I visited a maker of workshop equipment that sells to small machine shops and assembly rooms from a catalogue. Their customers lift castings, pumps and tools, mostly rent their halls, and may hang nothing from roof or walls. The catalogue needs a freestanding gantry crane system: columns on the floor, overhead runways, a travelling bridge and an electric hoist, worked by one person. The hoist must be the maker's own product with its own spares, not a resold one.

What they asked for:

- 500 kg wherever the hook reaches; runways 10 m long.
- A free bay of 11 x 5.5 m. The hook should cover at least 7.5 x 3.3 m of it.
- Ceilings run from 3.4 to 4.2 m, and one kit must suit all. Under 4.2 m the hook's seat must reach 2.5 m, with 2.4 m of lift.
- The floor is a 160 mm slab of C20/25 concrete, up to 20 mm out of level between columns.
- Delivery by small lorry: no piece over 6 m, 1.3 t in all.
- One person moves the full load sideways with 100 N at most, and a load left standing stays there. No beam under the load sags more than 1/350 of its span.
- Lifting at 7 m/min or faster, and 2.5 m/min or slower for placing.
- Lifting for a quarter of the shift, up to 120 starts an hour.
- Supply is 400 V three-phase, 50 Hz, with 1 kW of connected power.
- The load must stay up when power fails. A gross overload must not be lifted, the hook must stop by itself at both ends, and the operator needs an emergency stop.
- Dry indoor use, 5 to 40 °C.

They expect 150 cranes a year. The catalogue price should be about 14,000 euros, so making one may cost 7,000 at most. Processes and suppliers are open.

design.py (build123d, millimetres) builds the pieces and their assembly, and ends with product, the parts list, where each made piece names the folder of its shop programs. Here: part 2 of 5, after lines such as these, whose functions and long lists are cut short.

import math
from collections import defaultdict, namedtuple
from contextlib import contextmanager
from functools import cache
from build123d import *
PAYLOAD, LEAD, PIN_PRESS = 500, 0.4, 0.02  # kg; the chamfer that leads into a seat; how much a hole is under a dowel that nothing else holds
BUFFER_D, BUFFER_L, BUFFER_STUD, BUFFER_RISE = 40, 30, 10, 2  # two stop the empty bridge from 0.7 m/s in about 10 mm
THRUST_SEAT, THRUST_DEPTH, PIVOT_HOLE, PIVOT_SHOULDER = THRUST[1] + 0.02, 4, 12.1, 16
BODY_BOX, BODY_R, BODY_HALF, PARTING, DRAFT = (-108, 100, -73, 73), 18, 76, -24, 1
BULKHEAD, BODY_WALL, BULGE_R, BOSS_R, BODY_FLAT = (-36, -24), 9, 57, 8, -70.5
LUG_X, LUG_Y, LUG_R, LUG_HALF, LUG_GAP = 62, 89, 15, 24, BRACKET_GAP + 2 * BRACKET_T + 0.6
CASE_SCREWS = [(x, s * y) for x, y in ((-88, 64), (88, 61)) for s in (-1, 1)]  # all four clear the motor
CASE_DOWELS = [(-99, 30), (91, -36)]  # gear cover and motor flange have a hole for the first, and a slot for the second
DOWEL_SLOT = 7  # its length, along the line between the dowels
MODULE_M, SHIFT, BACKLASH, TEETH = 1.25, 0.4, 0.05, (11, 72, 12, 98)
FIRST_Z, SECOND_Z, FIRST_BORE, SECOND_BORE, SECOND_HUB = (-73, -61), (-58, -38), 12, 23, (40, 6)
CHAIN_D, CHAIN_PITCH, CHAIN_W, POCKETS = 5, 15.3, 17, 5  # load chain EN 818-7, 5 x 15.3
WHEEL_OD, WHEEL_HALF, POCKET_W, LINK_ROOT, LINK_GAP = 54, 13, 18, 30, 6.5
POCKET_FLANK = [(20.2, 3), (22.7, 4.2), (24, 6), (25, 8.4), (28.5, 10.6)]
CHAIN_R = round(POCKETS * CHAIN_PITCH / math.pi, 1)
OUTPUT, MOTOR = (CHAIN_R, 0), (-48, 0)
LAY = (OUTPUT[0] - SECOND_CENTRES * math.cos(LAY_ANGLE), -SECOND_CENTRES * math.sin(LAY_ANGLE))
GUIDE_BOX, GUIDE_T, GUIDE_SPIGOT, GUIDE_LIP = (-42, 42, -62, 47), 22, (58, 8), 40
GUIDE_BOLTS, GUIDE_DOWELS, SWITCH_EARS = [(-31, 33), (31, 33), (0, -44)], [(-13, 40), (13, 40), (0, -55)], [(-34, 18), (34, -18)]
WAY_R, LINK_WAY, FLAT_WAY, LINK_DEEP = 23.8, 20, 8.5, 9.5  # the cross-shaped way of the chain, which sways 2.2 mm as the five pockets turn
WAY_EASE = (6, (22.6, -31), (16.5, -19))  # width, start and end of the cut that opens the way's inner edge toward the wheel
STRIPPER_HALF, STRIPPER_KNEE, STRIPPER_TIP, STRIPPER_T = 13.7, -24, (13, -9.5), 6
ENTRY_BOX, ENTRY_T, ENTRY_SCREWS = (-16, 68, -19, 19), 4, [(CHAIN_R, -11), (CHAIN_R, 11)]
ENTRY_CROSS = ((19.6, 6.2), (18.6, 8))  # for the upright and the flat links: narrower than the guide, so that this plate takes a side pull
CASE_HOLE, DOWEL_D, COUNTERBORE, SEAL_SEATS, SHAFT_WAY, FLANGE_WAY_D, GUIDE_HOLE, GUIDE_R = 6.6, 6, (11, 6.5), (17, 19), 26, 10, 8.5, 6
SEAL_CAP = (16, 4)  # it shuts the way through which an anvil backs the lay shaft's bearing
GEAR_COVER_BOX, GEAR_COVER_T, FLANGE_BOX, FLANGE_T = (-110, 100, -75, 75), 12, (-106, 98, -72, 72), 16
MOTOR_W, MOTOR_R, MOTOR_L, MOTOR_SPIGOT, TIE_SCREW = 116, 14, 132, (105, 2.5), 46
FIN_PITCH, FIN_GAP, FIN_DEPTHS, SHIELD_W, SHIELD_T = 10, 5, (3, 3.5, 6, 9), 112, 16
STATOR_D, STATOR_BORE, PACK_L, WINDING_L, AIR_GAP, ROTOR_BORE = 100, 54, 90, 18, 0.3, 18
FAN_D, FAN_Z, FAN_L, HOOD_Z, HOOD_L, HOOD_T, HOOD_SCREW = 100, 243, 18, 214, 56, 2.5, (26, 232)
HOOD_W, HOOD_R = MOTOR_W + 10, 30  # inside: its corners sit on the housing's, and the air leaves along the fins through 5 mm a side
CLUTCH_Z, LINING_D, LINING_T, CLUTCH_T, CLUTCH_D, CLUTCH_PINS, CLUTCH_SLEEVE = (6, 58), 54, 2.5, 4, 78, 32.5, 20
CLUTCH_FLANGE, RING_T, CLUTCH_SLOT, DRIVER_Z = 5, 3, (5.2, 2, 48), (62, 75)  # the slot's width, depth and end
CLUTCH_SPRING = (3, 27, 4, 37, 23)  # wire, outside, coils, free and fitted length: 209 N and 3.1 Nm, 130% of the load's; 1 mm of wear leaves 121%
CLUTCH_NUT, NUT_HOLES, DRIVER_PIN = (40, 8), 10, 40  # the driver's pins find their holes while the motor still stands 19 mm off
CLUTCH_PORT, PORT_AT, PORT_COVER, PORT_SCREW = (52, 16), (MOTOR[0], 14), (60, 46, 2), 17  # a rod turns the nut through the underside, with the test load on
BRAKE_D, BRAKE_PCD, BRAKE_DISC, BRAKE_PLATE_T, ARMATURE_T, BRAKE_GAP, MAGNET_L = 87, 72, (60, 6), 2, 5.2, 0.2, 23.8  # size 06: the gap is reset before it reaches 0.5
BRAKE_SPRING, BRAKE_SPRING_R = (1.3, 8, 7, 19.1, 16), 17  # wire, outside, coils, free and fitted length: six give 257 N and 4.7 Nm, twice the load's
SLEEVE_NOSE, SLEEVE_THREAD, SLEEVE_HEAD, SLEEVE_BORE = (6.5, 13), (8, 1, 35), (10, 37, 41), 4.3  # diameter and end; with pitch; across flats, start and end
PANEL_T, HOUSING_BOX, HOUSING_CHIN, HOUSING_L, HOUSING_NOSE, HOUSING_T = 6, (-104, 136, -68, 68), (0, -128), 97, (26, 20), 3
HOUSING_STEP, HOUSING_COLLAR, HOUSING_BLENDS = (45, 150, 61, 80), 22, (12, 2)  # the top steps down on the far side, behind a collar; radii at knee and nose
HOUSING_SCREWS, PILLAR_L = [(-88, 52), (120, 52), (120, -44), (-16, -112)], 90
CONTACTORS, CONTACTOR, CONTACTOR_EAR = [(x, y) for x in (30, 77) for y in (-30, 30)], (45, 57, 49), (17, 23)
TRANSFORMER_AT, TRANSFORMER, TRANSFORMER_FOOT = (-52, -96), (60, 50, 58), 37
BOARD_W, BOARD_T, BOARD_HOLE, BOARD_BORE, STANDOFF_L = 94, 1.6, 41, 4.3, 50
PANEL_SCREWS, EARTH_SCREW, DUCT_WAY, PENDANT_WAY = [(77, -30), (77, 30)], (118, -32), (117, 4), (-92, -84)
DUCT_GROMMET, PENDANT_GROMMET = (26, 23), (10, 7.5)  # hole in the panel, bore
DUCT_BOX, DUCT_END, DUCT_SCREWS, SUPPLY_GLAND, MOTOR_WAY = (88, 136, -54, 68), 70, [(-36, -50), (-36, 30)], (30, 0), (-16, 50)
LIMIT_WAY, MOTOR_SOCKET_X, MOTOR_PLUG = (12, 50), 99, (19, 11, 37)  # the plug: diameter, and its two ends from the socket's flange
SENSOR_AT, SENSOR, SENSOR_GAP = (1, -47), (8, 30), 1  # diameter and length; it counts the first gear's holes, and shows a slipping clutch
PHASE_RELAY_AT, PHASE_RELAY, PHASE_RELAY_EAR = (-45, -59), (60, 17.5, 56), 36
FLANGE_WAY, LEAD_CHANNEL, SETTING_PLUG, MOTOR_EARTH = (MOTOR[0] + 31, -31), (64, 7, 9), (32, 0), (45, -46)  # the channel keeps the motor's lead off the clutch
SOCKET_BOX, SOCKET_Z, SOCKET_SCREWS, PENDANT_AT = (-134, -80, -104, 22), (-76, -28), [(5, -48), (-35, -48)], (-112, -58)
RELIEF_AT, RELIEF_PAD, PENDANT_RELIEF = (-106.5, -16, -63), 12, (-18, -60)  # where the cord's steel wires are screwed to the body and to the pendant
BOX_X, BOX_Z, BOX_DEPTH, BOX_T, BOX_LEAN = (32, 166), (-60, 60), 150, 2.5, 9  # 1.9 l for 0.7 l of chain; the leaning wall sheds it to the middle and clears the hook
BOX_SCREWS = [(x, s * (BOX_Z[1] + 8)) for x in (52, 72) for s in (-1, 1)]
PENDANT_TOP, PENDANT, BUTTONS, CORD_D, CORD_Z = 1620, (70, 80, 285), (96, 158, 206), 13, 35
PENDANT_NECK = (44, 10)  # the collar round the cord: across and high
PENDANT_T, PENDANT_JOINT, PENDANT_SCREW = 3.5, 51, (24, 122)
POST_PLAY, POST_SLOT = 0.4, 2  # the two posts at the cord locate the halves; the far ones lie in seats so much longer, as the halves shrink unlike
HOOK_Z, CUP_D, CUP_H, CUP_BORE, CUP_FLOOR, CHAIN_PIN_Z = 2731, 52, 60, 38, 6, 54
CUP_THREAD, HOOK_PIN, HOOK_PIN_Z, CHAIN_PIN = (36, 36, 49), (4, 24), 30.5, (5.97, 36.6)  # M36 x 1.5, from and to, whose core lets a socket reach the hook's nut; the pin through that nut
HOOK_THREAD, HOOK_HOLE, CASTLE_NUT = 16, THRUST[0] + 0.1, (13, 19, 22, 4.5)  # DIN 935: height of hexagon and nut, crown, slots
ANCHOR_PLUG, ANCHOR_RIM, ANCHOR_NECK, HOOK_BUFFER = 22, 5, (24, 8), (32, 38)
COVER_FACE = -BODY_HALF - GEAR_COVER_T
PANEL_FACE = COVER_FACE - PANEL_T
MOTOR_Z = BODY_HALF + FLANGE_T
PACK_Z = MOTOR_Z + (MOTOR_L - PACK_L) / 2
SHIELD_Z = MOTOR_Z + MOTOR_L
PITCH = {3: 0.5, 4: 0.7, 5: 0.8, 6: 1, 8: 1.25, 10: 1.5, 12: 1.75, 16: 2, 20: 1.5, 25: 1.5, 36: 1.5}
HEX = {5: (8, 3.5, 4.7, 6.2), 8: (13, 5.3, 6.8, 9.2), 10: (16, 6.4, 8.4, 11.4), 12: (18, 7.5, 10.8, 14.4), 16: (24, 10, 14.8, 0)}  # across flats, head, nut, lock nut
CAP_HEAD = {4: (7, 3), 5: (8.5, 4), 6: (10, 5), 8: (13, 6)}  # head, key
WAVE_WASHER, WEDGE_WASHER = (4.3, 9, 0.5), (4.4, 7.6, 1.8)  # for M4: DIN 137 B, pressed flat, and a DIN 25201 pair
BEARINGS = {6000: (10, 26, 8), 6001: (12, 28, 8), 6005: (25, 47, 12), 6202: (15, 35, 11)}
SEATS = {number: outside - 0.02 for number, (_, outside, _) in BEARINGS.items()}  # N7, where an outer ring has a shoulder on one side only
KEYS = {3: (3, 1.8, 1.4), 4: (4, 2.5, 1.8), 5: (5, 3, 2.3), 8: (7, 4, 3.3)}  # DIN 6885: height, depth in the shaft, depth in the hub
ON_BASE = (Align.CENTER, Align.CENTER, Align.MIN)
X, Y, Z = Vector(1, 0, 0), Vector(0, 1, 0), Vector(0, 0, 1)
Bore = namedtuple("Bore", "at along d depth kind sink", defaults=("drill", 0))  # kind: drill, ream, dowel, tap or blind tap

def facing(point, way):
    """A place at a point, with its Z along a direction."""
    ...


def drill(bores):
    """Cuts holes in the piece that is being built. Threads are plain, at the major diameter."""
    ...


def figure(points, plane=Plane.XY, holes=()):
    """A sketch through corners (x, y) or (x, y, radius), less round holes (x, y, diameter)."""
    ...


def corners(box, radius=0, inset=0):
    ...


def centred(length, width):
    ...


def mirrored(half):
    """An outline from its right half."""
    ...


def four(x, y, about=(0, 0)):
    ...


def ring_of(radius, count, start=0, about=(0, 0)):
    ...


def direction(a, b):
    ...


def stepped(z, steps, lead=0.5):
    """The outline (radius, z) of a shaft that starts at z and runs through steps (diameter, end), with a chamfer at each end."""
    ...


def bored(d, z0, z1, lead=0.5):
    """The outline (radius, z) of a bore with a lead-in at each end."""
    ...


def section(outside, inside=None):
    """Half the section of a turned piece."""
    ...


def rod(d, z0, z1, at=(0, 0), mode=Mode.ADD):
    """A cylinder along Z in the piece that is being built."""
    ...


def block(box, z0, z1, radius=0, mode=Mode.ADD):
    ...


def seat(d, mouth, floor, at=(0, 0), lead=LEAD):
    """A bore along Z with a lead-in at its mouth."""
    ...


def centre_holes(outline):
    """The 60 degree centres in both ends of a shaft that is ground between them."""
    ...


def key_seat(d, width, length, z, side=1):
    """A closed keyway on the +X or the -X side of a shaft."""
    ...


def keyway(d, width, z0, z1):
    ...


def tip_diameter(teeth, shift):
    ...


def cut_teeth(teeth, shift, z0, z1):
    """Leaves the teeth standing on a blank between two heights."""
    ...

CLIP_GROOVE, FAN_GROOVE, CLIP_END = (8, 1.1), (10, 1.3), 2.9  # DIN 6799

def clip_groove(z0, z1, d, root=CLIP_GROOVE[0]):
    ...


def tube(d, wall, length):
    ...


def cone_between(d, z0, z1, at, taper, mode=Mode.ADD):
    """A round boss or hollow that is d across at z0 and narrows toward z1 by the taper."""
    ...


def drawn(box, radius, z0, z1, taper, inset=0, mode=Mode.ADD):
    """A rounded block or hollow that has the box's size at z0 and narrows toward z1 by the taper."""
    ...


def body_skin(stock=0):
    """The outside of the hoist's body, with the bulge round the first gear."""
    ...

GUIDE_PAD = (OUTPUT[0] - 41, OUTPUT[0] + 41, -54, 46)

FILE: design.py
def body_casting(stock=0):
    """The body as it leaves the sand; stock is the machining allowance on both rims and on the guide's pad."""
    rim = BODY_HALF + stock
    with BuildPart() as rooms:
        for floor, end in zip(BULKHEAD, (-rim, rim)):
            drawn(BODY_BOX, BODY_R - BODY_WALL, floor, end, -DRAFT, BODY_WALL)
            for spot in CASE_DOWELS:
                cone_between(2 * BOSS_R, end, floor, spot, -DRAFT, Mode.SUBTRACT)
            for x, y in CASE_SCREWS:  # a boss fills each corner
                u, v = (sorted((c - math.copysign(BOSS_R, c), c + math.copysign(3 * BOSS_R, c))) for c in (x, y))
                drawn((*u, *v), BOSS_R, end, floor, -DRAFT, mode=Mode.SUBTRACT)
        cone_between(2 * (BULGE_R - BODY_WALL + 0.5), BULKHEAD[0], -rim, LAY, -DRAFT)
        drawn(GUIDE_PAD, 10, BULKHEAD[1], -GUIDE_T + stock, 2, mode=Mode.SUBTRACT)
    with BuildPart() as part:
        add(body_skin(stock))
        for s in (-1, 1):
            cone_between(2 * LUG_R, PARTING, LUG_HALF, (s * LUG_X, LUG_Y), DRAFT)
            drawn((s * LUG_X - LUG_R + 0.5, s * LUG_X + LUG_R - 0.5, BODY_BOX[3] - 6, LUG_Y + 2), 2, PARTING, LUG_HALF, DRAFT)
        add(rooms.part, mode=Mode.SUBTRACT)
    return part.part


LUG_FLOOR = BODY_BOX[3] + 0.5
BOX_FLAT = BOX_X[0] - 2  # from here on, the underside is flat from end to end
FLAT_FROM, BULKHEAD_FLOOR = PARTING + 2, BULKHEAD[0] + BEARINGS[6001][2]
BODY_TAPS = [Bore((x, y, s * BODY_HALF), -s * Z, 6, 14, "blind tap") for x, y in CASE_SCREWS for s in (-1, 1)]
BODY_DOWELS = [Bore((x, y, s * BODY_HALF), -s * Z, DOWEL_D, 10, "dowel") for x, y in CASE_DOWELS for s in (-1, 1)]
BODY_GUIDE_TAPS = [Bore((OUTPUT[0] + x, y, BULKHEAD[0]), Z, 8, -GUIDE_T - BULKHEAD[0] + 3, "tap") for x, y in GUIDE_BOLTS]
ANVIL_WAY = Bore((*LAY, BULKHEAD[1]), -Z, SEAL_CAP[0], BULKHEAD[1] - BULKHEAD_FLOOR, "ream", SEAL_CAP[0] + 2 * LEAD)
PORT_SCREWS = [(PORT_AT[0], PORT_AT[1] + s * PORT_SCREW) for s in (-1, 1)]
BODY_SIDE_BORES = [
    *[Bore((s * LUG_X, LUG_Y, LUG_HALF), -Z, 12.2, 2 * LUG_HALF + 1) for s in (-1, 1)],
    *[Bore((x, BODY_FLAT, 0), Y, 22, 9) for x in (0, 2 * CHAIN_R)],
    *[Bore((x, BODY_FLAT, z), Y, d, 9, "tap") for spots, d in ((ENTRY_SCREWS + BOX_SCREWS, 5), (PORT_SCREWS, 4)) for x, z in spots],
    Bore((BODY_BOX[1], *MOTOR_WAY), -X, 20, 11, "tap"),
    Bore((BODY_BOX[1], *LIMIT_WAY), -X, 14, 10),
    Bore(RELIEF_AT, X, 5, 9, "tap"),
    *[Bore((BODY_BOX[1], y, z), -X, 4, 11, "blind tap") for y, z in DUCT_SCREWS],
    *[Bore((BODY_BOX[0], y, z), X, 4, 11, "tap") for y, z in SOCKET_SCREWS],
]


def make_hoist_body():
    with BuildPart() as part:
        add(body_casting())
        block((-120, 120, -110, BODY_FLAT), FLAT_FROM, BODY_HALF + 1, mode=Mode.SUBTRACT)
        block((BOX_FLAT, 120, -110, BODY_FLAT), -BODY_HALF - 1, FLAT_FROM, mode=Mode.SUBTRACT)
        with BuildSketch(Plane.XZ.offset(-BODY_FLAT)):
            with Locations(PORT_AT):
                SlotOverall(*CLUTCH_PORT)
        extrude(amount=-BODY_WALL, mode=Mode.SUBTRACT)
        drill([Bore(RELIEF_AT, -X, RELIEF_PAD, 3)])
        block((-120, 120, LUG_FLOOR, 120), -LUG_GAP / 2, LUG_GAP / 2, mode=Mode.SUBTRACT)
        seat(GUIDE_SPIGOT[0], BULKHEAD[0], 0, OUTPUT)
        for spot, end in ((MOTOR, 0), (LAY, BULKHEAD_FLOOR + 1)):
            seat(SEATS[6001], BULKHEAD[0], BULKHEAD_FLOOR, spot)
            rod(SEAL_SEATS[1], BULKHEAD_FLOOR, end, spot, Mode.SUBTRACT)
        drill([*BODY_TAPS, *BODY_DOWELS, *BODY_GUIDE_TAPS, ANVIL_WAY, *BODY_SIDE_BORES])
    return part.part


def dowel_slot(z, less=0):
    """The far dowel's slot points at the near dowel: it keeps the piece from turning, whatever their distance."""
    with BuildSketch(Plane.XY.offset(z)) as sketch:
        with Locations(CASE_DOWELS[1]):
            SlotOverall(DOWEL_SLOT - less, DOWEL_D - less, rotation=direction(*CASE_DOWELS))
    return sketch.sketch


def gear_cover_outline(z):
    with BuildSketch(Plane.XY.offset(z)) as sketch:
        add(figure(corners(GEAR_COVER_BOX, BODY_R + 2)))
        with Locations(LAY):
            Circle(BULGE_R)
        fillet([v for v in sketch.vertices() if abs(v.Y - GEAR_COVER_BOX[2]) < 1e-6 and abs(v.X - LAY[0]) < BULGE_R], 10)
    return sketch.sketch


BRAKE_SCREWS = ring_of(BRAKE_PCD / 2, 3, 90)
STANDOFFS = four(BOARD_HOLE, BOARD_HOLE, MOTOR)
GEAR_COVER_TAPS = [(MOTOR[0] + x, y) for x, y in BRAKE_SCREWS] + STANDOFFS + PANEL_SCREWS


def make_gear_cover():
    floor = -BODY_HALF - BEARINGS[6000][2]
    with BuildPart() as part:
        extrude(gear_cover_outline(COVER_FACE), GEAR_COVER_T, dir=Z)
        for spot, end in ((MOTOR, COVER_FACE), (LAY, floor - 1)):
            seat(SEATS[6000], -BODY_HALF, floor, spot)
            rod(SEAL_SEATS[0], floor, end, spot, Mode.SUBTRACT)
        for spot in CASE_SCREWS:
            rod(CASE_HOLE, COVER_FACE, -BODY_HALF, spot, Mode.SUBTRACT)
            rod(COUNTERBORE[0], COVER_FACE, COVER_FACE + COUNTERBORE[1], spot, Mode.SUBTRACT)
        for spots, d in ((CASE_DOWELS[:1], DOWEL_D), (GEAR_COVER_TAPS, 4), ([SENSOR_AT], SENSOR[0])):
            for spot in spots:
                rod(d, COVER_FACE, -BODY_HALF, spot, Mode.SUBTRACT)
        extrude(dowel_slot(COVER_FACE), GEAR_COVER_T, dir=Z, mode=Mode.SUBTRACT)
    return part.part


# ================================================================ hoist: chain drive and gears
def chain_way(width, z):
    """The chain's way round the wheel and down both falls."""
    with BuildSketch(Plane.XY.offset(z)) as sketch:
        with BuildLine():
            arc = CenterArc((0, 0), WAY_R, 0, 180)
            for end in (0, 1):
                Line(arc @ end, arc @ end + (0, GUIDE_BOX[2] - 1))
        trace(line_width=width)
    return sketch.sketch


WHEEL_ROOM, BEARING_Z = (WHEEL_OD + 4, WHEEL_HALF + 1), WHEEL_HALF + 3
GUIDE_END, SPIGOT_D = GUIDE_T + GUIDE_SPIGOT[1], GUIDE_SPIGOT[0] - 0.08
STRIPPER_BED = (STRIPPER_HALF + 1, STRIPPER_T / 2 + 0.1)
GUIDE_BORES = [Bore((x, y, 0), Z, 5, 9, "dowel") for x, y in GUIDE_DOWELS]
GUIDE_TAPS = [Bore((x, y, GUIDE_T), -Z, 4, 8, "blind tap") for x, y in SWITCH_EARS]


def make_chain_guide():
    """One of two like halves, each with a bearing of the chain wheel."""
    with BuildPart() as part:
        block(GUIDE_BOX, 0, GUIDE_T, GUIDE_R)
        revolve(section([(SPIGOT_D / 2, GUIDE_T), (SPIGOT_D / 2, GUIDE_END - LEAD), (SPIGOT_D / 2 - LEAD, GUIDE_END)]), Axis.Z)
        rod(WHEEL_ROOM[0], 0, WHEEL_ROOM[1], mode=Mode.SUBTRACT)
        seat(SEATS[6005], WHEEL_ROOM[1], BEARING_Z + BEARINGS[6005][2])
        rod(GUIDE_LIP, 0, GUIDE_END, mode=Mode.SUBTRACT)
        extrude(chain_way(LINK_WAY, 0), LINK_GAP / 2, dir=Z, mode=Mode.SUBTRACT)
        extrude(chain_way(FLAT_WAY, 0), LINK_DEEP, dir=Z, mode=Mode.SUBTRACT)
        with BuildSketch():
            width, (x0, y0), (x1, y1) = WAY_EASE
            for s in (-1, 1):
                SlotCenterPoint((s * (x0 + x1) / 2, (y0 + y1) / 2), (s * x0, y0), width)
        extrude(amount=LINK_DEEP, mode=Mode.SUBTRACT)
        block((-STRIPPER_BED[0], STRIPPER_BED[0], GUIDE_BOX[2] - 1, 0), 0, STRIPPER_BED[1], mode=Mode.SUBTRACT)
        for spot in GUIDE_BOLTS:
            rod(GUIDE_HOLE, 0, GUIDE_T, spot, Mode.SUBTRACT)
        drill(GUIDE_BORES + GUIDE_TAPS)
    return part.part


def make_chain_stripper():
    """Its fork reaches into the wheel's groove, and tapers to two tips that lift out the links of the slack fall."""
    holes = [(0, 0, LINK_ROOT + 1.2), (*GUIDE_BOLTS[-1], GUIDE_HOLE), (*GUIDE_DOWELS[-1], 5.2)]
    with BuildPart() as part:
        outline = mirrored([(STRIPPER_HALF, GUIDE_BOX[2]), (STRIPPER_HALF, STRIPPER_KNEE), STRIPPER_TIP])
        extrude(figure(outline, holes=holes), STRIPPER_T / 2, both=True)
    return part.part


def make_entry_plate():
    with BuildPart() as part:
        with BuildSketch():
            add(figure(corners(ENTRY_BOX, 6)))
            with Locations((CHAIN_R - WAY_R, 0), (CHAIN_R + WAY_R, 0)):
                for slot, turn in zip(ENTRY_CROSS, (0, 90)):
                    SlotOverall(*slot, rotation=turn, mode=Mode.SUBTRACT)
        extrude(amount=ENTRY_T, dir=Z)
        drill(ENTRY_BORES)
    return part.part


ENTRY_BORES = [Bore((x, y, ENTRY_T), -Z, 5.5, ENTRY_T + 1, "drill", 11.2) for x, y in ENTRY_SCREWS]
HUB_Z = SECOND_Z[1] + SECOND_HUB[1]
CHAIN_WHEEL = stepped(SECOND_Z[0] + 0.5, [(SECOND_BORE, HUB_Z), (25, -BEARING_Z), (LINK_ROOT, -WHEEL_HALF), (WHEEL_OD, WHEEL_HALF), (LINK_ROOT, BEARING_Z), (25, GUIDE_END)])
CHAIN_WHEEL_KEY = (SECOND_BORE, 8, 22, (SECOND_Z[0] + HUB_Z) / 2)
CHAIN_WHEEL_BORES = [Bore((0, 0, SECOND_Z[0] + 0.5), Z, 8, 16, "blind tap"), Bore((0, 0, GUIDE_END), -Z, 6, 11, "blind tap")]


def chain_pocket():
    """The room for one flat link, on the wheel's +X side."""
    with BuildPart() as part:
        for height, half in POCKET_FLANK:
            with BuildSketch(Plane.YZ.offset(height)):
                SlotCenterToCenter(2 * half, POCKET_W)
        loft(ruled=True)
    return part.part

def make_chain_wheel():
    pocket = chain_pocket()
    with BuildPart() as part:
        revolve(section(CHAIN_WHEEL), Axis.Z)
        revolve(figure(corners((LINK_ROOT / 2, WHEEL_OD, -LINK_GAP / 2, LINK_GAP / 2)), Plane.XZ), Axis.Z, mode=Mode.SUBTRACT)
        with PolarLocations(0, POCKETS):
            add(pocket, mode=Mode.SUBTRACT)
        for side in (-1, 1):
            key_seat(*CHAIN_WHEEL_KEY, side)
        drill(CHAIN_WHEEL_BORES)
    return part.part


OUTPUT_GEAR = (stepped(SECOND_Z[0], [(tip_diameter(TEETH[3], -SHIFT), SECOND_Z[1]), (SECOND_HUB[0], HUB_Z)]), bored(SECOND_BORE + 0.02, SECOND_Z[0], HUB_Z, 0.4))
OUTPUT_KEYWAYS = (SECOND_BORE + 2 * KEYS[8][2], 8)  # two, opposite each other
OUTPUT_GEAR_BORES = [Bore((x, y, SECOND_Z[0]), Z, 22, SECOND_Z[1] - SECOND_Z[0] + 1) for x, y in ring_of(38, 6, 30)]
FIRST_GEAR = (stepped(FIRST_Z[0], [(tip_diameter(TEETH[1], -SHIFT), FIRST_Z[1])]), bored(FIRST_BORE - 0.02, *FIRST_Z, 0.3))
FIRST_GEAR_BORES = [Bore((x, y, FIRST_Z[0]), Z, 16, FIRST_Z[1] - FIRST_Z[0] + 1) for x, y in ring_of(26, 6, 30)]


def make_output_gear():
    with BuildPart() as part:
        revolve(section(*OUTPUT_GEAR), Axis.Z)
        drill(OUTPUT_GEAR_BORES)
        block(centred(*OUTPUT_KEYWAYS), SECOND_Z[0], HUB_Z, mode=Mode.SUBTRACT)
        cut_teeth(TEETH[3], -SHIFT, *SECOND_Z)
    return part.part


def make_first_gear():
    with BuildPart() as part:
        revolve(section(*FIRST_GEAR), Axis.Z)
        drill(FIRST_GEAR_BORES)
        keyway(FIRST_BORE, 4, *FIRST_Z)
        cut_teeth(TEETH[1], -SHIFT, *FIRST_Z)
    return part.part


LAY_TEETH, INPUT_TEETH = (SECOND_Z[0] - 1, SECOND_Z[1] + 1), (FIRST_Z[0] - 1, FIRST_Z[1] + 1)
LAY_SHAFT = stepped(-BODY_HALF - 8, [(10, -BODY_HALF), (FIRST_BORE, FIRST_Z[1]), (12.8, LAY_TEETH[0]), (tip_diameter(TEETH[2], SHIFT), LAY_TEETH[1]), (12.8, BULKHEAD[0] - 0.2), (12, BULKHEAD[0] + 8)], 0.4)
LAY_KEY = (FIRST_BORE, 4, 12, FIRST_Z[0] + 5)
BRAKE_Z = COVER_FACE - BRAKE_PLATE_T
INPUT_NECK = (11.4, INPUT_TEETH[1], INPUT_TEETH[1] + 14)  # room for the hob to run out
INPUT_SHAFT = stepped(BRAKE_Z - 16, [(10, -BODY_HALF), (INPUT_NECK[0], INPUT_TEETH[0]), (tip_diameter(TEETH[0], SHIFT), INPUT_TEETH[1]), (INPUT_NECK[0], INPUT_NECK[2]),
                                     (15, BULKHEAD[0] - 0.2), (12, CLUTCH_Z[0]), (10, CLUTCH_Z[1] + 3)], 0.4)
INPUT_KEYS = [(10, 3, 12, BRAKE_Z - 8), (10, 3, 20, sum(CLUTCH_Z) / 2)]


def make_lay_shaft():
    with BuildPart() as part:
        revolve(section(LAY_SHAFT), Axis.Z)
        centre_holes(LAY_SHAFT)
        cut_teeth(TEETH[2], SHIFT, *LAY_TEETH)
        key_seat(*LAY_KEY)
    return part.part


def make_input_shaft():
    with BuildPart() as part:
        revolve(section(INPUT_SHAFT), Axis.Z)
        centre_holes(INPUT_SHAFT)
        cut_teeth(TEETH[0], SHIFT, *INPUT_TEETH)
        clip_groove(CLUTCH_Z[1], CLUTCH_Z[1] + CLIP_GROOVE[1], 10)
        for key in INPUT_KEYS:
            key_seat(*key)
    return part.part


# ================================================================ hoist: slip clutch and brake
LINING_Z = CLUTCH_Z[1] - CLUTCH_FLANGE
SPRING_SEAT = LINING_Z - 2 * LINING_T - CLUTCH_T - RING_T
CLUTCH_THREAD = (16, 1)  # length, pitch
CLUTCH_HUB = (stepped(CLUTCH_Z[0], [(CLUTCH_SLEEVE, LINING_Z), (LINING_D, CLUTCH_Z[1])], 1), bored(10.02, *CLUTCH_Z, 0.3))
DRIVER = (stepped(DRIVER_Z[0], [(CLUTCH_D, DRIVER_Z[1])]), bored(13.96, *DRIVER_Z, 0.4))
DRIVER_BORES = [Bore((x, y, DRIVER_Z[0]), Z, 6 - PIN_PRESS, 9, "ream", 6.8) for x, y in ring_of(CLUTCH_PINS, 3, 60)]


def make_clutch_hub():
    with BuildPart() as part:
        revolve(section(*CLUTCH_HUB), Axis.Z)
        keyway(10, 3, *CLUTCH_Z)
        width, depth, end = CLUTCH_SLOT  # for the pressure ring's tab and the nut's set screw
        with BuildSketch(Plane.YZ.offset(depth - CLUTCH_SLEEVE / 2)):
            with Locations((0, CLUTCH_Z[0])):
                SlotOverall(2 * (end - CLUTCH_Z[0]), width, rotation=90)
        extrude(amount=-2 * depth, mode=Mode.SUBTRACT)
    return part.part


CLUTCH_DISC_BORES = [Bore((x, y, CLUTCH_T), -Z, 6.4, CLUTCH_T + 1, "drill", 9.4) for x, y in ring_of(CLUTCH_PINS, 6)]


def make_clutch_disc():
    with BuildPart() as part:
        rod(CLUTCH_D + 2, 0, CLUTCH_T)
        rod(CLUTCH_SLEEVE + 0.3, 0, CLUTCH_T, mode=Mode.SUBTRACT)
        drill(CLUTCH_DISC_BORES)
    return part.part


def make_clutch_spring():
    return tube(CLUTCH_SPRING[1], CLUTCH_SPRING[0], CLUTCH_SPRING[4])


NUT_RIM = stepped(0, [CLUTCH_NUT])
NUT_SPOKES = [Bore((x, y, CLUTCH_NUT[1] / 2), -Vector(x, y).normalized(), 4, *((6, "drill") if k else (12, "tap"))) for k, (x, y) in enumerate(ring_of(CLUTCH_NUT[0] / 2, NUT_HOLES, 180))]


def make_clutch_nut():
    """A rod turns it by the holes in its rim. Its set screw stands in the hub's slot; a turn changes the torque by 7%."""
    with BuildPart() as part:
        revolve(section(NUT_RIM, [(CLUTCH_SLEEVE / 2, 0), (CLUTCH_SLEEVE / 2, CLUTCH_NUT[1])]), Axis.Z)
        drill(NUT_SPOKES)
    return part.part


def make_port_cover():
    with BuildPart() as part:
        extrude(figure(corners(centred(*PORT_COVER[:2]), 6), holes=[(0, s * PORT_SCREW, 4.5) for s in (-1, 1)]), PORT_COVER[2], dir=Z)
    return part.part


def make_pressure_ring():
    """A tab in the hub's slot keeps it from turning."""
    tab = CLUTCH_SLOT[0] - 0.5
    with BuildPart() as part:
        add(make_ring(CLUTCH_SLEEVE + 0.3, LINING_D, RING_T))
        block((-CLUTCH_SLEEVE / 2 - 1, CLUTCH_SLOT[1] - 0.5 - CLUTCH_SLEEVE / 2, -tab / 2, tab / 2), 0, RING_T)
    return part.part


def make_clutch_driver():
    with BuildPart() as part:
        revolve(section(*DRIVER), Axis.Z)
        keyway(14, 5, *DRIVER_Z)
        drill(DRIVER_BORES)
    return part.part


MAGNET_FACE = BRAKE_DISC[1] + ARMATURE_T + BRAKE_GAP
BRAKE_SLEEVE = stepped(0, [SLEEVE_NOSE, (SLEEVE_THREAD[0], SLEEVE_HEAD[1])], 0.3)[:-2] + [(SLEEVE_THREAD[0] / 2, SLEEVE_HEAD[1])]


def make_brake_plate():
    with BuildPart() as part:
        rod(BRAKE_D, 0, BRAKE_PLATE_T)
        for spot, d in [((0, 0), 26), *[(spot, 4.5) for spot in BRAKE_SCREWS]]:
            rod(d, 0, BRAKE_PLATE_T, spot, Mode.SUBTRACT)
    return part.part


def make_brake_armature():
    """It slides on the three sleeves, which take the braking torque."""
    with BuildPart() as part:
        rod(BRAKE_D, 0, ARMATURE_T)
        for spot, d in [((0, 0), 22), *[(spot, SLEEVE_NOSE[0] + 0.3) for spot in BRAKE_SCREWS]]:
            rod(d, 0, ARMATURE_T, spot, Mode.SUBTRACT)
    return part.part


def make_brake_sleeve():
    """It is screwed through the magnet and stands on the brake plate: a turn resets the gap by 1 mm, and the screw through it locks it."""
    with BuildPart() as part:
        revolve(section(BRAKE_SLEEVE), Axis.Z)
        hexagon(*SLEEVE_HEAD)
        rod(SLEEVE_BORE, 0, SLEEVE_HEAD[2], mode=Mode.SUBTRACT)
    return part.part


def make_brake_spring():
    return tube(BRAKE_SPRING[1], BRAKE_SPRING[0], BRAKE_SPRING[4])


# ================================================================ hoist: motor
MOTOR_TIES = four(TIE_SCREW, TIE_SCREW)
FRONT_SEAT, REAR_SEAT = MOTOR_Z - MOTOR_SPIGOT[1], SHIELD_Z + MOTOR_SPIGOT[1]
MOTOR_BEARING, END_PLAY, MOTOR_PILOT = BEARINGS[6202], 0.2, MOTOR_SPIGOT[0] - 0.1
STATOR_SEAT, STATOR_PIN = STATOR_D - 0.09, (4, 10)  # the stator is shrunk in, and a pin holds it however hot the housing gets
STATOR_PIN_AT = (0, FIN_DEPTHS[0] - MOTOR_W / 2, PACK_Z + PACK_L / 2)  # its end is flush with the floor of the middle groove
STATOR_PIN_BORE = Bore((0, -MOTOR_W / 2, STATOR_PIN_AT[2]), Y, STATOR_PIN[0], FIN_DEPTHS[0] + STATOR_PIN[1])
FLANGE_TAPS = [(MOTOR[0] + x, y) for x, y in MOTOR_TIES]
FLANGE_BORES = [Bore((*SETTING_PLUG, MOTOR_Z), -Z, 20, FLANGE_T + 3, "tap"),  # a screwdriver reaches the limit switch's cams through it
                Bore((*MOTOR_EARTH, BODY_HALF), Z, 5, 8, "blind tap")]
CHANNEL_AT = (FLANGE_WAY[0] + LEAD_CHANNEL[0] / 2, FLANGE_WAY[1])


def make_motor_flange():
    with BuildPart() as part:
        block(FLANGE_BOX, BODY_HALF, MOTOR_Z, BODY_R - 2)
        seat(MOTOR_SPIGOT[0], MOTOR_Z, FRONT_SEAT - END_PLAY, MOTOR)
        seat(SEATS[6202], FRONT_SEAT - END_PLAY, FRONT_SEAT - MOTOR_BEARING[2], MOTOR)
        for spots, d in (([MOTOR], SHAFT_WAY), (CASE_SCREWS, CASE_HOLE), (CASE_DOWELS[:1], DOWEL_D), (FLANGE_TAPS, 6), ([FLANGE_WAY], FLANGE_WAY_D)):
            for spot in spots:
                rod(d, BODY_HALF, MOTOR_Z, spot, Mode.SUBTRACT)
        extrude(dowel_slot(BODY_HALF), FLANGE_T, dir=Z, mode=Mode.SUBTRACT)
        for spot in CASE_SCREWS:
            rod(COUNTERBORE[0], MOTOR_Z - COUNTERBORE[1], MOTOR_Z, spot, Mode.SUBTRACT)
        with BuildSketch(Plane.XY.offset(BODY_HALF)):
            with Locations(CHANNEL_AT):
                SlotCenterToCenter(*LEAD_CHANNEL[:2])
        extrude(amount=LEAD_CHANNEL[2], mode=Mode.SUBTRACT)
        drill(FLANGE_BORES)
    return part.part


def motor_section(bore, z=0):
    """The motor housing's extruded section: seven cooling grooves a side, and a passage for a tie screw in each corner."""
    with BuildSketch(Plane.XY.offset(z)) as sketch:
        RectangleRounded(MOTOR_W, MOTOR_W, MOTOR_R)
        with PolarLocations(MOTOR_W / 2, 4):
            for k in range(-3, 4):
                with Locations((0, k * FIN_PITCH)):
                    RectangleRounded(2 * FIN_DEPTHS[abs(k)], FIN_GAP, 1.5, mode=Mode.SUBTRACT)
        Circle(bore / 2, mode=Mode.SUBTRACT)
        with Locations(*MOTOR_TIES):
            Circle(3.5, mode=Mode.SUBTRACT)
    return sketch.sketch


def make_motor_housing():
    with BuildPart() as part:
        extrude(motor_section(STATOR_SEAT, MOTOR_Z), MOTOR_L, dir=Z)
        revolve(section(stepped(FRONT_SEAT, [(MOTOR_PILOT, REAR_SEAT)], LEAD)), Axis.Z)
        for mouth in (FRONT_SEAT, REAR_SEAT):
            seat(STATOR_SEAT, mouth, PACK_Z)
        drill([STATOR_PIN_BORE])
    return part.part


SHIELD_TAPS = [Bore((s * HOOD_SCREW[0], s * SHIELD_W / 2, HOOD_SCREW[1]), -s * Y, 4, 9, "blind tap") for s in (-1, 1)]


def make_motor_shield():
    with BuildPart() as part:
        block(centred(SHIELD_W, SHIELD_W), SHIELD_Z, SHIELD_Z + SHIELD_T, MOTOR_R - 2)
        seat(MOTOR_SPIGOT[0], SHIELD_Z, REAR_SEAT + END_PLAY)
        seat(MOTOR_BEARING[1], REAR_SEAT + END_PLAY, REAR_SEAT + MOTOR_BEARING[2] + END_PLAY)
        for spot, d in [((0, 0), SHAFT_WAY), *[(spot, CASE_HOLE) for spot in MOTOR_TIES]]:
            rod(d, SHIELD_Z, SHIELD_Z + SHIELD_T, spot, Mode.SUBTRACT)
        drill(SHIELD_TAPS)
    return part.part


FAN_END = FAN_Z + FAN_L
ROTOR_SHAFT = stepped(DRIVER_Z[0], [(14, DRIVER_Z[1]), (15, FRONT_SEAT), (20, PACK_Z), (ROTOR_BORE, REAR_SEAT), (15, FAN_Z), (14, FAN_END + 3.5)])
ROTOR_KEYS = [(14, 5, 10, sum(DRIVER_Z) / 2), (14, 5, 10, FAN_Z + FAN_L / 2)]


def make_rotor_shaft():
    with BuildPart() as part:
        revolve(section(ROTOR_SHAFT), Axis.Z)
        centre_holes(ROTOR_SHAFT)
        clip_groove(FAN_END, FAN_END + FAN_GROOVE[1], 14, FAN_GROOVE[0])
        for key in ROTOR_KEYS:
            key_seat(*key)
    return part.part


def make_fan_hood():
    inner, end = HOOD_W, HOOD_Z + HOOD_L
    with BuildPart() as part:
        block(centred(inner + 2 * HOOD_T, inner + 2 * HOOD_T), HOOD_Z, end, HOOD_R + HOOD_T)
        fillet(part.edges().group_by(Axis.Z)[-1], 6)
        block(centred(inner, inner), HOOD_Z, end - HOOD_T - 1, HOOD_R, Mode.SUBTRACT)
        for k in range(-5, 6):  # air inlets
            half = math.sqrt((FAN_D / 2) ** 2 - (8 * k) ** 2) - 4
            block((-half, half, 8 * k - 2.5, 8 * k + 2.5), end - 5, end, 2, Mode.SUBTRACT)
        for bore in SHIELD_TAPS:
            with Locations(facing(bore.at, -bore.along)):
                Cylinder(6, (inner - SHIELD_W) / 2 + 1, align=ON_BASE)
                Cylinder(2.25, 15, align=ON_BASE, mode=Mode.SUBTRACT)
    return part.part


# ================================================================ hoist: controls and covers
def housing_outline(z, inset=0):
    (x0, x1, y0, y1), (chin_x, chin_y), r = HOUSING_BOX, HOUSING_CHIN, 16 - inset
    return figure([(x0 + inset, chin_y + inset, r), (chin_x - inset, chin_y + inset, r), (chin_x - inset, y0 + inset, 6 + inset), (x1 - inset, y0 + inset, r),
                   (x1 - inset, y1 - inset, r), (x0 + inset, y1 - inset, r)], Plane.XY.offset(z))


CONTACTOR_SCREWS = [(x + s * CONTACTOR_EAR[0], y + s * CONTACTOR_EAR[1]) for x, y in CONTACTORS for s in (-1, 1)]
TRANSFORMER_SCREWS = [(TRANSFORMER_AT[0] + s * TRANSFORMER_FOOT, TRANSFORMER_AT[1]) for s in (-1, 1)]
RELAY_SCREWS = [(PHASE_RELAY_AT[0] + s * PHASE_RELAY_EAR, PHASE_RELAY_AT[1]) for s in (-1, 1)]
PANEL_BORES = [
    *[Bore((x, y, PANEL_FACE), Z, 4, PANEL_T + 2, "tap") for x, y in CONTACTOR_SCREWS + TRANSFORMER_SCREWS + RELAY_SCREWS + HOUSING_SCREWS],
    Bore((*EARTH_SCREW, PANEL_FACE), Z, 5, PANEL_T + 2, "tap"),
    *[Bore((x, y, PANEL_FACE), Z, 4.5, PANEL_T + 1, "drill", 9) for x, y in PANEL_SCREWS],
]
PANEL_HOLES = [(MOTOR, BRAKE_D + 3), (SENSOR_AT, SENSOR[0] + 1), (DUCT_WAY, DUCT_GROMMET[0]), (PENDANT_WAY, PENDANT_GROMMET[0]), *[(spot, 4.5) for spot in STANDOFFS]]


def make_control_panel():
    with BuildPart() as part:
        extrude(housing_outline(PANEL_FACE), PANEL_T, dir=Z)
        for spot, d in PANEL_HOLES:
            rod(d, PANEL_FACE, COVER_FACE, spot, Mode.SUBTRACT)
        drill(PANEL_BORES)
    return part.part


HOUSING_END = PANEL_FACE - HOUSING_L


def cover_body(wall):
    """The control cover's skin, or the room that lies a wall inside it: drafted up to a knee, then drawn in, with a step in its top."""
    knee, slope = HOUSING_END + HOUSING_NOSE[0], math.tan(math.radians(HOUSING_NOSE[1]))
    lean = (PANEL_FACE - knee) * math.tan(math.radians(DRAFT))
    with BuildPart() as part:
        loft([housing_outline(PANEL_FACE, wall), housing_outline(knee, wall + lean), housing_outline(HOUSING_END + wall, wall + lean + (HOUSING_NOSE[0] - wall) * slope)], ruled=True)
        fillet(part.edges().filter_by_position(Axis.Z, knee - 0.1, knee + 0.1), HOUSING_BLENDS[0] - wall)
        if not wall:
            fillet(part.edges().group_by(Axis.Z)[0], HOUSING_BLENDS[1])
        drawn(HOUSING_STEP, 4 + wall, PANEL_FACE - HOUSING_COLLAR + wall, HOUSING_END - 1, -DRAFT, -wall, Mode.SUBTRACT)
    return part.part


def cover_room():
    return cover_body(HOUSING_T)


def make_control_cover():
    with BuildPart() as part:
        add(cover_body(0))
        add(cover_room(), mode=Mode.SUBTRACT)
        for spot in HOUSING_SCREWS:  # bosses that stand on the pillars
            cone_between(8.4, HOUSING_END + 1, PANEL_FACE - PILLAR_L, spot, DRAFT)
            rod(4.5, PANEL_FACE - PILLAR_L, HOUSING_END, spot, Mode.SUBTRACT)
    return part.part


PLUGS = {"20 V": (-14, -35), "pendant": (14, -35), "limits": (-37, 12), "coils": (-37, -14), "brake": (0, 36), "guards": (-20, 26), "speed": (-37, -28)}  # keyed sockets, on the board


def make_control_board():
    with BuildPart() as part:
        extrude(figure(corners(centred(BOARD_W, BOARD_W)), holes=[(x, y, BOARD_BORE) for x, y in four(BOARD_HOLE, BOARD_HOLE)]), BOARD_T, dir=Z)
    return part.part


def screw_post(point, way, length, sunk):
    """A post through a cover for an M4 screw, whose head and wave washer are sunk in it."""
    with Locations(facing(point, way)):
        Cylinder(6, length, align=ON_BASE)
        Cylinder(WAVE_WASHER[1] / 2 + 0.2, sunk, align=ON_BASE, mode=Mode.SUBTRACT)
        Cylinder(2.25, length, align=ON_BASE, mode=Mode.SUBTRACT)


def cored(bores):
    """Holes that are printed at their thread's core size, to be tapped."""
    return [bore._replace(d=bore.d - PITCH[bore.d]) for bore in bores]


DUCT_SUNK, SOCKET_SUNK, GLAND_BOSS = 10, 8, 8
DUCT_BORES = [Bore((DUCT_BOX[1], *SUPPLY_GLAND), -X, 25, GLAND_BOSS + 3, "tap")]
SOCKET_BORES = [Bore((PENDANT_AT[0], SOCKET_BOX[2], PENDANT_AT[1]), Y, 20, GLAND_BOSS + 3, "tap")]


def make_cable_duct():
    """The dark strip along the body's far side: it takes the supply to the controls and the motor's leads back."""
    x0, x1, y0, y1 = DUCT_BOX
    with BuildPart() as part:
        extrude(figure([(x0, y0), (x1, y0, 10), (x1, y1, 14), (x0, y1)], Plane.XY.offset(COVER_FACE)), DUCT_END - COVER_FACE, dir=Z)
        block((x0, x1 - HOUSING_T, y0 + HOUSING_T, y1 - HOUSING_T - 2), COVER_FACE, DUCT_END - HOUSING_T, 7, Mode.SUBTRACT)
        with Locations(facing((x1, *SUPPLY_GLAND), -X)):
            Cylinder(18, GLAND_BOSS, align=ON_BASE)
        for y, z in DUCT_SCREWS:
            screw_post((x1, y, z), -X, x1 - x0, DUCT_SUNK)
        add(body_skin(), mode=Mode.SUBTRACT)
        block((x0 - 1, GEAR_COVER_BOX[1] + 0.3, y0 - 1, y1 + 1), COVER_FACE, -BODY_HALF + 0.3, mode=Mode.SUBTRACT)
        block((x0 - 1, x0 + 8, y0 - 1, y1 + 1), COVER_FACE, DUCT_END, mode=Mode.SUBTRACT)
        drill(cored(DUCT_BORES))
    return part.part


def make_pendant_socket():
    """The dark fitting on the body's near side, from which the pendant's cable hangs."""
    (x0, x1, y0, y1), (z0, z1), wall, sole = SOCKET_BOX, SOCKET_Z, BODY_BOX[0] + 3, GEAR_COVER_BOX[2] - 0.3
    with BuildPart() as part:
        extrude(figure([(x0, y0, 5), (x1, y0, 3), (x1, sole), (wall, sole), (wall, y1), (x0 + 14, y1, 3), (x0, y1 - 22, 10)], Plane.XY.offset(z0 + 0.3)), z1 - z0 - 0.3, dir=Z)
        block((HOUSING_BOX[0], x1, y0, sole), COVER_FACE, z0 + 1, 3)
        inside = [(x0 + 3, y0 + GLAND_BOSS), (x1 - 3, y0 + GLAND_BOSS), (x1 - 3, sole - 2), (wall - 5, sole - 2), (wall - 5, -50), (wall, -50), (wall, y1 - 3), (x0 + 16, y1 - 3), (x0 + 3, y1 - 23)]
        extrude(figure(inside, Plane.XY.offset(z0 + 3)), z1 - z0 - 6, dir=Z, mode=Mode.SUBTRACT)
        block((HOUSING_BOX[0] + 3, x1 - 3, y0 + GLAND_BOSS, sole - 2), COVER_FACE, z0 + 4, mode=Mode.SUBTRACT)
        for y, z in SOCKET_SCREWS:
            screw_post((x0, y, z), X, wall - x0, SOCKET_SUNK)
        add(body_skin(), mode=Mode.SUBTRACT)
        drill(cored(SOCKET_BORES))
    return part.part


BOX_EAR = 4


def tub(box, radius, z0, z1, edge, wall=0):
    """A drafted, moulded shape from its parting at z0 to a floor with rounded edges at z1, or the room a wall inside it."""
    with BuildPart() as part:
        drawn(box, radius - wall, z0, z1 - math.copysign(wall, z1 - z0), DRAFT, wall)
        fillet(part.edges().group_by(Axis.Z)[-1 if z1 > z0 else 0], edge - wall)
    return part.part


def box_shell(wall=0):
    """The chain box from its rim to its floor, or the room a wall inside it."""
    depth = BOX_DEPTH - wall
    less, lean = depth * math.tan(math.radians(DRAFT)), depth * math.tan(math.radians(BOX_LEAN - DRAFT))
    with BuildPart() as part:
        loft([figure(corners((BOX_X[0] + shift, BOX_X[1], *BOX_Z), 12 - wall, wall + inset), Plane.XY.offset(z)) for shift, inset, z in ((0, 0, 0), (lean, less, depth))], ruled=True)
        fillet(part.edges().group_by(Axis.Z)[-1], 6 - wall)
    return part.part


def box_room():
    """The chain box's hollow, with the notch in its rim for the entry plate."""
    with BuildPart() as part:
        add(box_shell(BOX_T))
        drawn((BOX_X[0] - 3, BOX_X[0] + 10, ENTRY_BOX[2] - 1, ENTRY_BOX[3] + 1), 2, 0, ENTRY_T + 0.5, 5)
    return part.part


def make_chain_box():
    """It takes the slack chain. Drawn with Z down from the body's underside."""
    with BuildPart() as part:
        add(box_shell())
        drawn((BOX_SCREWS[0][0] - 7, BOX_SCREWS[-1][0] + 7, BOX_SCREWS[0][1] - 7, BOX_SCREWS[-1][1] + 7), 4, 0, BOX_EAR, 2)
        for spot in BOX_SCREWS:
            cone_between(5.5, 0, BOX_EAR, spot, -DRAFT, Mode.SUBTRACT)
        add(box_room(), mode=Mode.SUBTRACT)
    return part.part


# ================================================================ pendant and hook block
# The pendant is drawn with Y up from its top and Z toward the buttons.
PENDANT_POSTS, POST_D, POST_SPIGOT = four(*PENDANT_SCREW, (0, -PENDANT[2] / 2)), 9, 2
PENDANT_FACE, WELL_FLOOR = PENDANT[0] - PENDANT_T, PENDANT_JOINT - POST_SPIGOT - 3
PENDANT_BORES = [Bore((0, PENDANT_NECK[1], CORD_Z), -Y, 20, PENDANT_T + 4, "tap")]


def pendant_shell(end, wall=0):
    """A half of the pendant from its parting on, with its share of the collar; or the room a wall inside it."""
    way, half = math.copysign(1, end - PENDANT_JOINT), PENDANT_NECK[0] / 2 - wall
    tip = CORD_Z + way * half
    narrow = half - abs(tip - PENDANT_JOINT) * math.tan(math.radians(DRAFT))
    with BuildPart() as part:
        outline = mirrored([(half, PENDANT_JOINT), (narrow, tip, min(narrow, abs(tip - PENDANT_JOINT)) - 0.5)])
        extrude(figure(outline, Plane.XZ), 2 * PENDANT_NECK[1], both=True)
        drawn((-PENDANT[1] / 2, PENDANT[1] / 2, -2 * PENDANT_T - 2, PENDANT_NECK[1]), 2, PENDANT_JOINT, end, DRAFT, wall, Mode.INTERSECT)
        add(tub((-PENDANT[1] / 2, PENDANT[1] / 2, -PENDANT[2], 0), 10, PENDANT_JOINT, end, 5, wall))
    return part.part


def make_pendant_front():
    with BuildPart() as part:
        add(pendant_shell(PENDANT[0]))
        add(pendant_shell(PENDANT[0], PENDANT_T), mode=Mode.SUBTRACT)
        for spot in PENDANT_POSTS:
            cone_between(POST_D, PENDANT_JOINT - POST_SPIGOT, PENDANT_FACE + 1, spot, -0.6)
            cone_between(3.4, PENDANT_JOINT - POST_SPIGOT, PENDANT_FACE - 0.5, spot, 0.6, Mode.SUBTRACT)
        for drop in BUTTONS:
            cone_between(22.5, PENDANT_FACE, PENDANT[0], (0, -drop), -DRAFT, Mode.SUBTRACT)  # IEC 60947-5-1, 22 mm
    return part.part


def wells(d, z0, z1, draft=0, mode=Mode.ADD):
    """A feature at each of the pendant's posts, d across at z0 and widening toward z1: round at the cord's end, oblong at the far one."""
    mouth = d + 2 * abs(z1 - z0) * math.tan(math.radians(draft))
    for x, y in PENDANT_POSTS:
        with BuildSketch(Plane.XY.offset(z1)) as sketch:
            with Locations((x, y)):
                if y < -PENDANT[2] / 2:
                    SlotOverall(mouth + POST_SLOT, mouth, rotation=90)
                else:
                    Circle(mouth / 2)
        extrude(sketch.sketch, z0 - z1, taper=draft, mode=mode)


def tub_room():
    """The room in the pendant's back, round the four screw wells; each of these has a seat for a post of the front."""
    with BuildPart() as part:
        add(pendant_shell(0, PENDANT_T))
        wells(POST_D + 4.5, PENDANT_JOINT, 0, DRAFT, Mode.SUBTRACT)
        wells(POST_D + POST_PLAY, PENDANT_JOINT - POST_SPIGOT, PENDANT_JOINT)
    return part.part


def pendant_tub():
    """The pendant's back as it is moulded."""
    with BuildPart() as part:
        add(pendant_shell(0))
        add(tub_room(), mode=Mode.SUBTRACT)
        wells(8.8, WELL_FLOOR, 0, DRAFT, Mode.SUBTRACT)
        wells(4.8, WELL_FLOOR, PENDANT_JOINT, mode=Mode.SUBTRACT)
        cone_between(5.5, 0, PENDANT_T, PENDANT_RELIEF, DRAFT, Mode.SUBTRACT)
    return part.part


def make_pendant_back():
    with BuildPart() as part:
        add(pendant_tub())
        drill(PENDANT_BORES)
    return part.part


CUP_CORE = CUP_THREAD[0] - PITCH[CUP_THREAD[0]]

CUP = ([(CUP_D / 2 - 8, 0), (CUP_D / 2, 10), (CUP_D / 2, CUP_H - 2), (CUP_D / 2 - 2, CUP_H)],
       [(HOOK_HOLE / 2, 0), (HOOK_HOLE / 2, CUP_FLOOR), (THRUST_SEAT / 2, CUP_FLOOR), (THRUST_SEAT / 2, CUP_FLOOR + THRUST_DEPTH), (CUP_CORE / 2, CUP_FLOOR + 2 * THRUST_DEPTH),
        (CUP_CORE / 2, CUP_THREAD[2]), (CUP_BORE / 2, CUP_THREAD[2]), (CUP_BORE / 2, CUP_H - 0.5), (CUP_BORE / 2 + 0.5, CUP_H)])
CUP_BORES = [Bore((CUP_D / 2, 0, HOOK_PIN_Z), -X, 6, CUP_D + 1),  # the nut's pin is driven and inspected through it
             Bore((0, CUP_D / 2, CHAIN_PIN_Z), -Y, 5, 10, "tap")]
ANCHOR_FOOT, ANCHOR_TOP = CUP_H - ANCHOR_PLUG, CUP_H + ANCHOR_RIM + ANCHOR_NECK[1]
ANCHOR_PILOT, ANCHOR_THREAD = CUP_BORE - 0.05, CUP_THREAD[2] - 2
CHAIN_ANCHOR = stepped(ANCHOR_FOOT, [(CUP_THREAD[0], CUP_THREAD[2] + 0.5), (ANCHOR_PILOT, CUP_H), (CUP_D - 8, CUP_H + ANCHOR_RIM), (ANCHOR_NECK[0], ANCHOR_TOP)])
ANCHOR_BORES = [Bore((CUP_BORE / 2, 0, CHAIN_PIN_Z), -X, 6, CUP_BORE + 2, "ream")]
LINK_SLOT, CROSS_FLOOR = (CHAIN_W + 2, LINK_GAP), CHAIN_PIN_Z - 3 + CHAIN_PITCH - CHAIN_D - 0.5  # the second link stands across the last one, over this floor


def make_hook_cup():
    with BuildPart() as part:
        revolve(section(*CUP), Axis.Z)
        rod(*CUP_THREAD, mode=Mode.SUBTRACT)
        drill(CUP_BORES)
    return part.part


def make_chain_anchor():
    """A clevis that is screwed into the cup. It bears the chain pin on both sides of the link, and the cup shuts the pin in."""
    with BuildPart() as part:
        revolve(section(CHAIN_ANCHOR), Axis.Z)
        for floor, turn in ((ANCHOR_FOOT, 90), (CROSS_FLOOR, 0)):
            with BuildSketch(Plane.XY.offset(floor)):
                SlotOverall(*LINK_SLOT, rotation=turn)
            extrude(amount=ANCHOR_TOP - floor, mode=Mode.SUBTRACT)
        drill(ANCHOR_BORES)
    return part.part


CHAIN_PIN_SHAPE = stepped(-CHAIN_PIN[1] / 2, [(CHAIN_PIN[0], CHAIN_PIN[1] / 2)])


def make_chain_pin():
    with BuildPart() as part:
        revolve(section(CHAIN_PIN_SHAPE), Axis.Z)
    return part.part


# ================================================================ bought parts
def hexagon(flats, z0, z1, mode=Mode.ADD):
    with BuildSketch(Plane.XY.offset(z0)) as sketch:
        RegularPolygon(flats / 2, 6, major_radius=False)
    extrude(sketch.sketch, z1 - z0, mode=mode)


def make_bolt(d, length):
    with BuildPart() as part:
        hexagon(HEX[d][0], 0, HEX[d][1])
        rod(d, -length, 0)
    return part.part


def make_nut(d, locking=False):
    with BuildPart() as part:
        hexagon(HEX[d][0], 0, HEX[d][2])
        if locking:
            rod(0.94 * HEX[d][0], 0, HEX[d][3])
        rod(d, 0, 20, mode=Mode.SUBTRACT)
    return part.part


def make_cap_screw(d, length):
    with BuildPart() as part:
        rod(CAP_HEAD[d][0], 0, d)
        rod(d, -length, 0)
        hexagon(CAP_HEAD[d][1], 0.45 * d, d, Mode.SUBTRACT)
    return part.part


def make_round_head_screw(d, length, head, height):
    with BuildPart() as part:
        revolve(section([(d / 2, -length), (d / 2, 0), (head / 2, 0), (head / 2, 0.3 * height), (0.25 * head, height)]), Axis.Z)
        hexagon(0.3 * head, 0.3 * height, height, Mode.SUBTRACT)
    return part.part


def make_sunk_screw(d, length):
    with BuildPart() as part:
        revolve(section([(d / 2, -length), (d / 2, -0.62 * d), (1.12 * d, 0)]), Axis.Z)
        hexagon(0.62 * d, -0.45 * d, 0, Mode.SUBTRACT)
    return part.part


def make_stud(d, length, key=0):
    with BuildPart() as part:
        rod(d, -length, 0)
        if key:
            hexagon(key, -key, 0, Mode.SUBTRACT)
    return part.part


def make_shoulder_screw(length):
    """ISO 7379, shoulder 12, thread M10 x 16."""
    with BuildPart() as part:
        revolve(section(stepped(-length - 16, [(10, -length), (12, 0), (18, 9)])), Axis.Z)
        hexagon(6, 4.5, 9, Mode.SUBTRACT)
    return part.part


def make_pin(d, length):
    with BuildPart() as part:
        revolve(section(stepped(0, [(d, length)], d / 10)), Axis.Z)
    return part.part


def make_ring(bore, outside, height):
    return tube(outside, (outside - bore) / 2, height)


def make_bearing_ring(number, outer):
    bore, outside, width = BEARINGS[number]
    parting = bore + 0.32 * (outside - bore)
    return make_ring(parting + 0.6, outside, width) if outer else make_ring(bore, parting, width)


def make_e_clip(groove, outside, thick):
    with BuildPart() as part:
        rod(outside, 0, thick)
        rod(groove, 0, thick, mode=Mode.SUBTRACT)
        block((0, groove, -0.425 * groove, 0.425 * groove), 0, thick, mode=Mode.SUBTRACT)
    return part.part


def make_key(width, length):
    with BuildPart() as part:
        with BuildSketch():
            SlotOverall(length, width)
        extrude(amount=KEYS[width][0])
    return part.part


def make_sealing_cap():
    d, height = SEAL_CAP
    with BuildPart() as part:
        revolve(section(stepped(0, [(d + 0.3, height)], LEAD)), Axis.Z)  # press allowance of DIN 3760
        rod(d - 3, 0, height - 1.5, mode=Mode.SUBTRACT)
    return part.part


def make_stator():
    with BuildPart() as part:
        rod(STATOR_D, 0, PACK_L)
        revolve(figure(corners((STATOR_BORE / 2 + 2, STATOR_D / 2 - 5, -WINDING_L, PACK_L + WINDING_L), 6), Plane.XZ), Axis.Z)
        rod(STATOR_BORE, 0, PACK_L, mode=Mode.SUBTRACT)
        drill([Bore((0, STATOR_PIN_AT[1], PACK_L / 2), Y, STATOR_PIN[0], STATOR_PIN[1] + 0.5)])  # drilled through the housing's hole
    return part.part


def make_rotor():
    with BuildPart() as part:
        rod(STATOR_BORE - 2 * AIR_GAP, 0, PACK_L)
        revolve(figure(corners((16, 25, -8, PACK_L + 8)), Plane.XZ), Axis.Z)
        rod(ROTOR_BORE - 0.04, 0, PACK_L, mode=Mode.SUBTRACT)
    return part.part


def make_fan():
    with BuildPart() as part:
        rod(24, 0, FAN_L)
        rod(FAN_D - 20, 4, 6)
        with PolarLocations(FAN_D / 4 + 5, 9):
            with Locations((0, 0, 4)):
                Box(FAN_D / 2 - 10, 2, FAN_L - 4, align=ON_BASE)
        rod(13.95, 0, FAN_L, mode=Mode.SUBTRACT)
        keyway(14, 5, 0, FAN_L)
    return part.part


def make_brake_disc():
    with BuildPart() as part:
        rod(BRAKE_DISC[0], -BRAKE_DISC[1], 0)
        for z in (0, 0.5 - BRAKE_DISC[1]):  # the lining is a ring on each face
            rod(44, z - 0.5, z, mode=Mode.SUBTRACT)
        rod(18, -15, -0.5)
        rod(10.02, -15, 0, mode=Mode.SUBTRACT)
        keyway(10, 3, -15, 0)
    return part.part


def make_brake_magnet():
    with BuildPart() as part:
        rod(BRAKE_D, -MAGNET_L, 0)
        revolve(figure(corners((22.5, 31, -1, 0)), Plane.XZ), Axis.Z, mode=Mode.SUBTRACT)  # the potted coil lies under this groove
        for spot, d in [((0, 0), 21), *[(spot, SLEEVE_THREAD[0]) for spot in BRAKE_SCREWS]]:
            rod(d, -MAGNET_L, 0, spot, Mode.SUBTRACT)
        for spot in ring_of(BRAKE_SPRING_R, 6):
            rod(BRAKE_SPRING[1] + 0.6, BRAKE_GAP - BRAKE_SPRING[4], 0, spot, Mode.SUBTRACT)
    return part.part


def make_limit_switch():
    with BuildPart() as part:
        rod(GUIDE_SPIGOT[0] + 4, GUIDE_T, GUIDE_END + 4)
        rod(48, GUIDE_END, GUIDE_END + 34)
        for spot in SWITCH_EARS:
            rod(15.6, GUIDE_T, GUIDE_T + 3, spot)
            rod(4.5, GUIDE_T, GUIDE_T + 3, spot, Mode.SUBTRACT)
        rod(GUIDE_SPIGOT[0] + 0.1, GUIDE_T, GUIDE_END + 1, mode=Mode.SUBTRACT)
        rod(6.1, GUIDE_END, GUIDE_END + 14, mode=Mode.SUBTRACT)
    return part.part


def make_grommet(hole, bore):
    with BuildPart() as part:
        rod(hole + 0.1, -PANEL_T, 0)
        rod(hole + 2.5, 0, 1.5)
        rod(bore, -PANEL_T, 1.5, mode=Mode.SUBTRACT)
    return part.part


def make_contactor():
    width, height, depth = CONTACTOR
    with BuildPart() as part:
        block(centred(width, height), 0, 3)
        block(centred(width, 34), 3, depth - 10)
        block(centred(width, 20), 3, depth)
        for s in (-1, 1):
            rod(4.5, 0, 3, (s * CONTACTOR_EAR[0], -s * CONTACTOR_EAR[1]), Mode.SUBTRACT)
            for k in range(-2, 3):  # terminals
                rod(5, depth - 13, depth - 10, (8.5 * k, s * 13.5), Mode.SUBTRACT)
    return part.part


def make_transformer():
    width, height, depth = TRANSFORMER
    with BuildPart() as part:
        block(centred(2 * TRANSFORMER_FOOT + 10, 16), 0, 3)
        block(centred(width, 28), 0, depth - 8)
        block(centred(40, height), 10, depth - 18, 5)
        block(centred(44, 12), 0, depth)
        for s in (-1, 1):
            rod(4.5, 0, 3, (s * TRANSFORMER_FOOT, 0), Mode.SUBTRACT)
    return part.part


def make_phase_relay():
    length, width, depth = PHASE_RELAY
    with BuildPart() as part:
        block(centred(2 * PHASE_RELAY_EAR + 10, width), 0, 3)
        block(centred(length, width), 3, depth)
        for s in (-1, 1):
            rod(4.5, 0, 3, (s * PHASE_RELAY_EAR, 0), Mode.SUBTRACT)
    return part.part


def make_motor_socket():
    with BuildPart() as part:
        hexagon(24, 0, 4)
        rod(20, -GLAND_BOSS, 0)
        rod(16, -MOTOR_PLUG[1] - 6, 0)
    return part.part


def make_motor_plug():
    d, mouth, end = MOTOR_PLUG
    with BuildPart() as part:
        rod(d, -end, -mouth)
        rod(16, -mouth - 6, -mouth, mode=Mode.SUBTRACT)
    return part.part


def make_buffer():
    """Rubber bonded between two steel discs, on a stud."""
    with BuildPart() as part:
        revolve(section(stepped(-BUFFER_STUD, [(8, 0), (BUFFER_D, BUFFER_L)])), Axis.Z)
    return part.part


def make_castle_nut():
    body, height, crown, slot = CASTLE_NUT
    with BuildPart() as part:
        hexagon(HEX[HOOK_THREAD][0], 0, body)
        rod(crown, 0, height)
        rod(HOOK_THREAD, 0, height, mode=Mode.SUBTRACT)
        for turn in (0, 60, 120):
            with Locations(Location((0, 0, body), turn)):
                Box(2 * crown, slot, height - body, align=ON_BASE, mode=Mode.SUBTRACT)
    return part.part


def make_standoff(length, male):
    with BuildPart() as part:
        hexagon(7, 0, length)
        rod(4, -male, 0)
        rod(4, length - 10, length, mode=Mode.SUBTRACT)
    return part.part
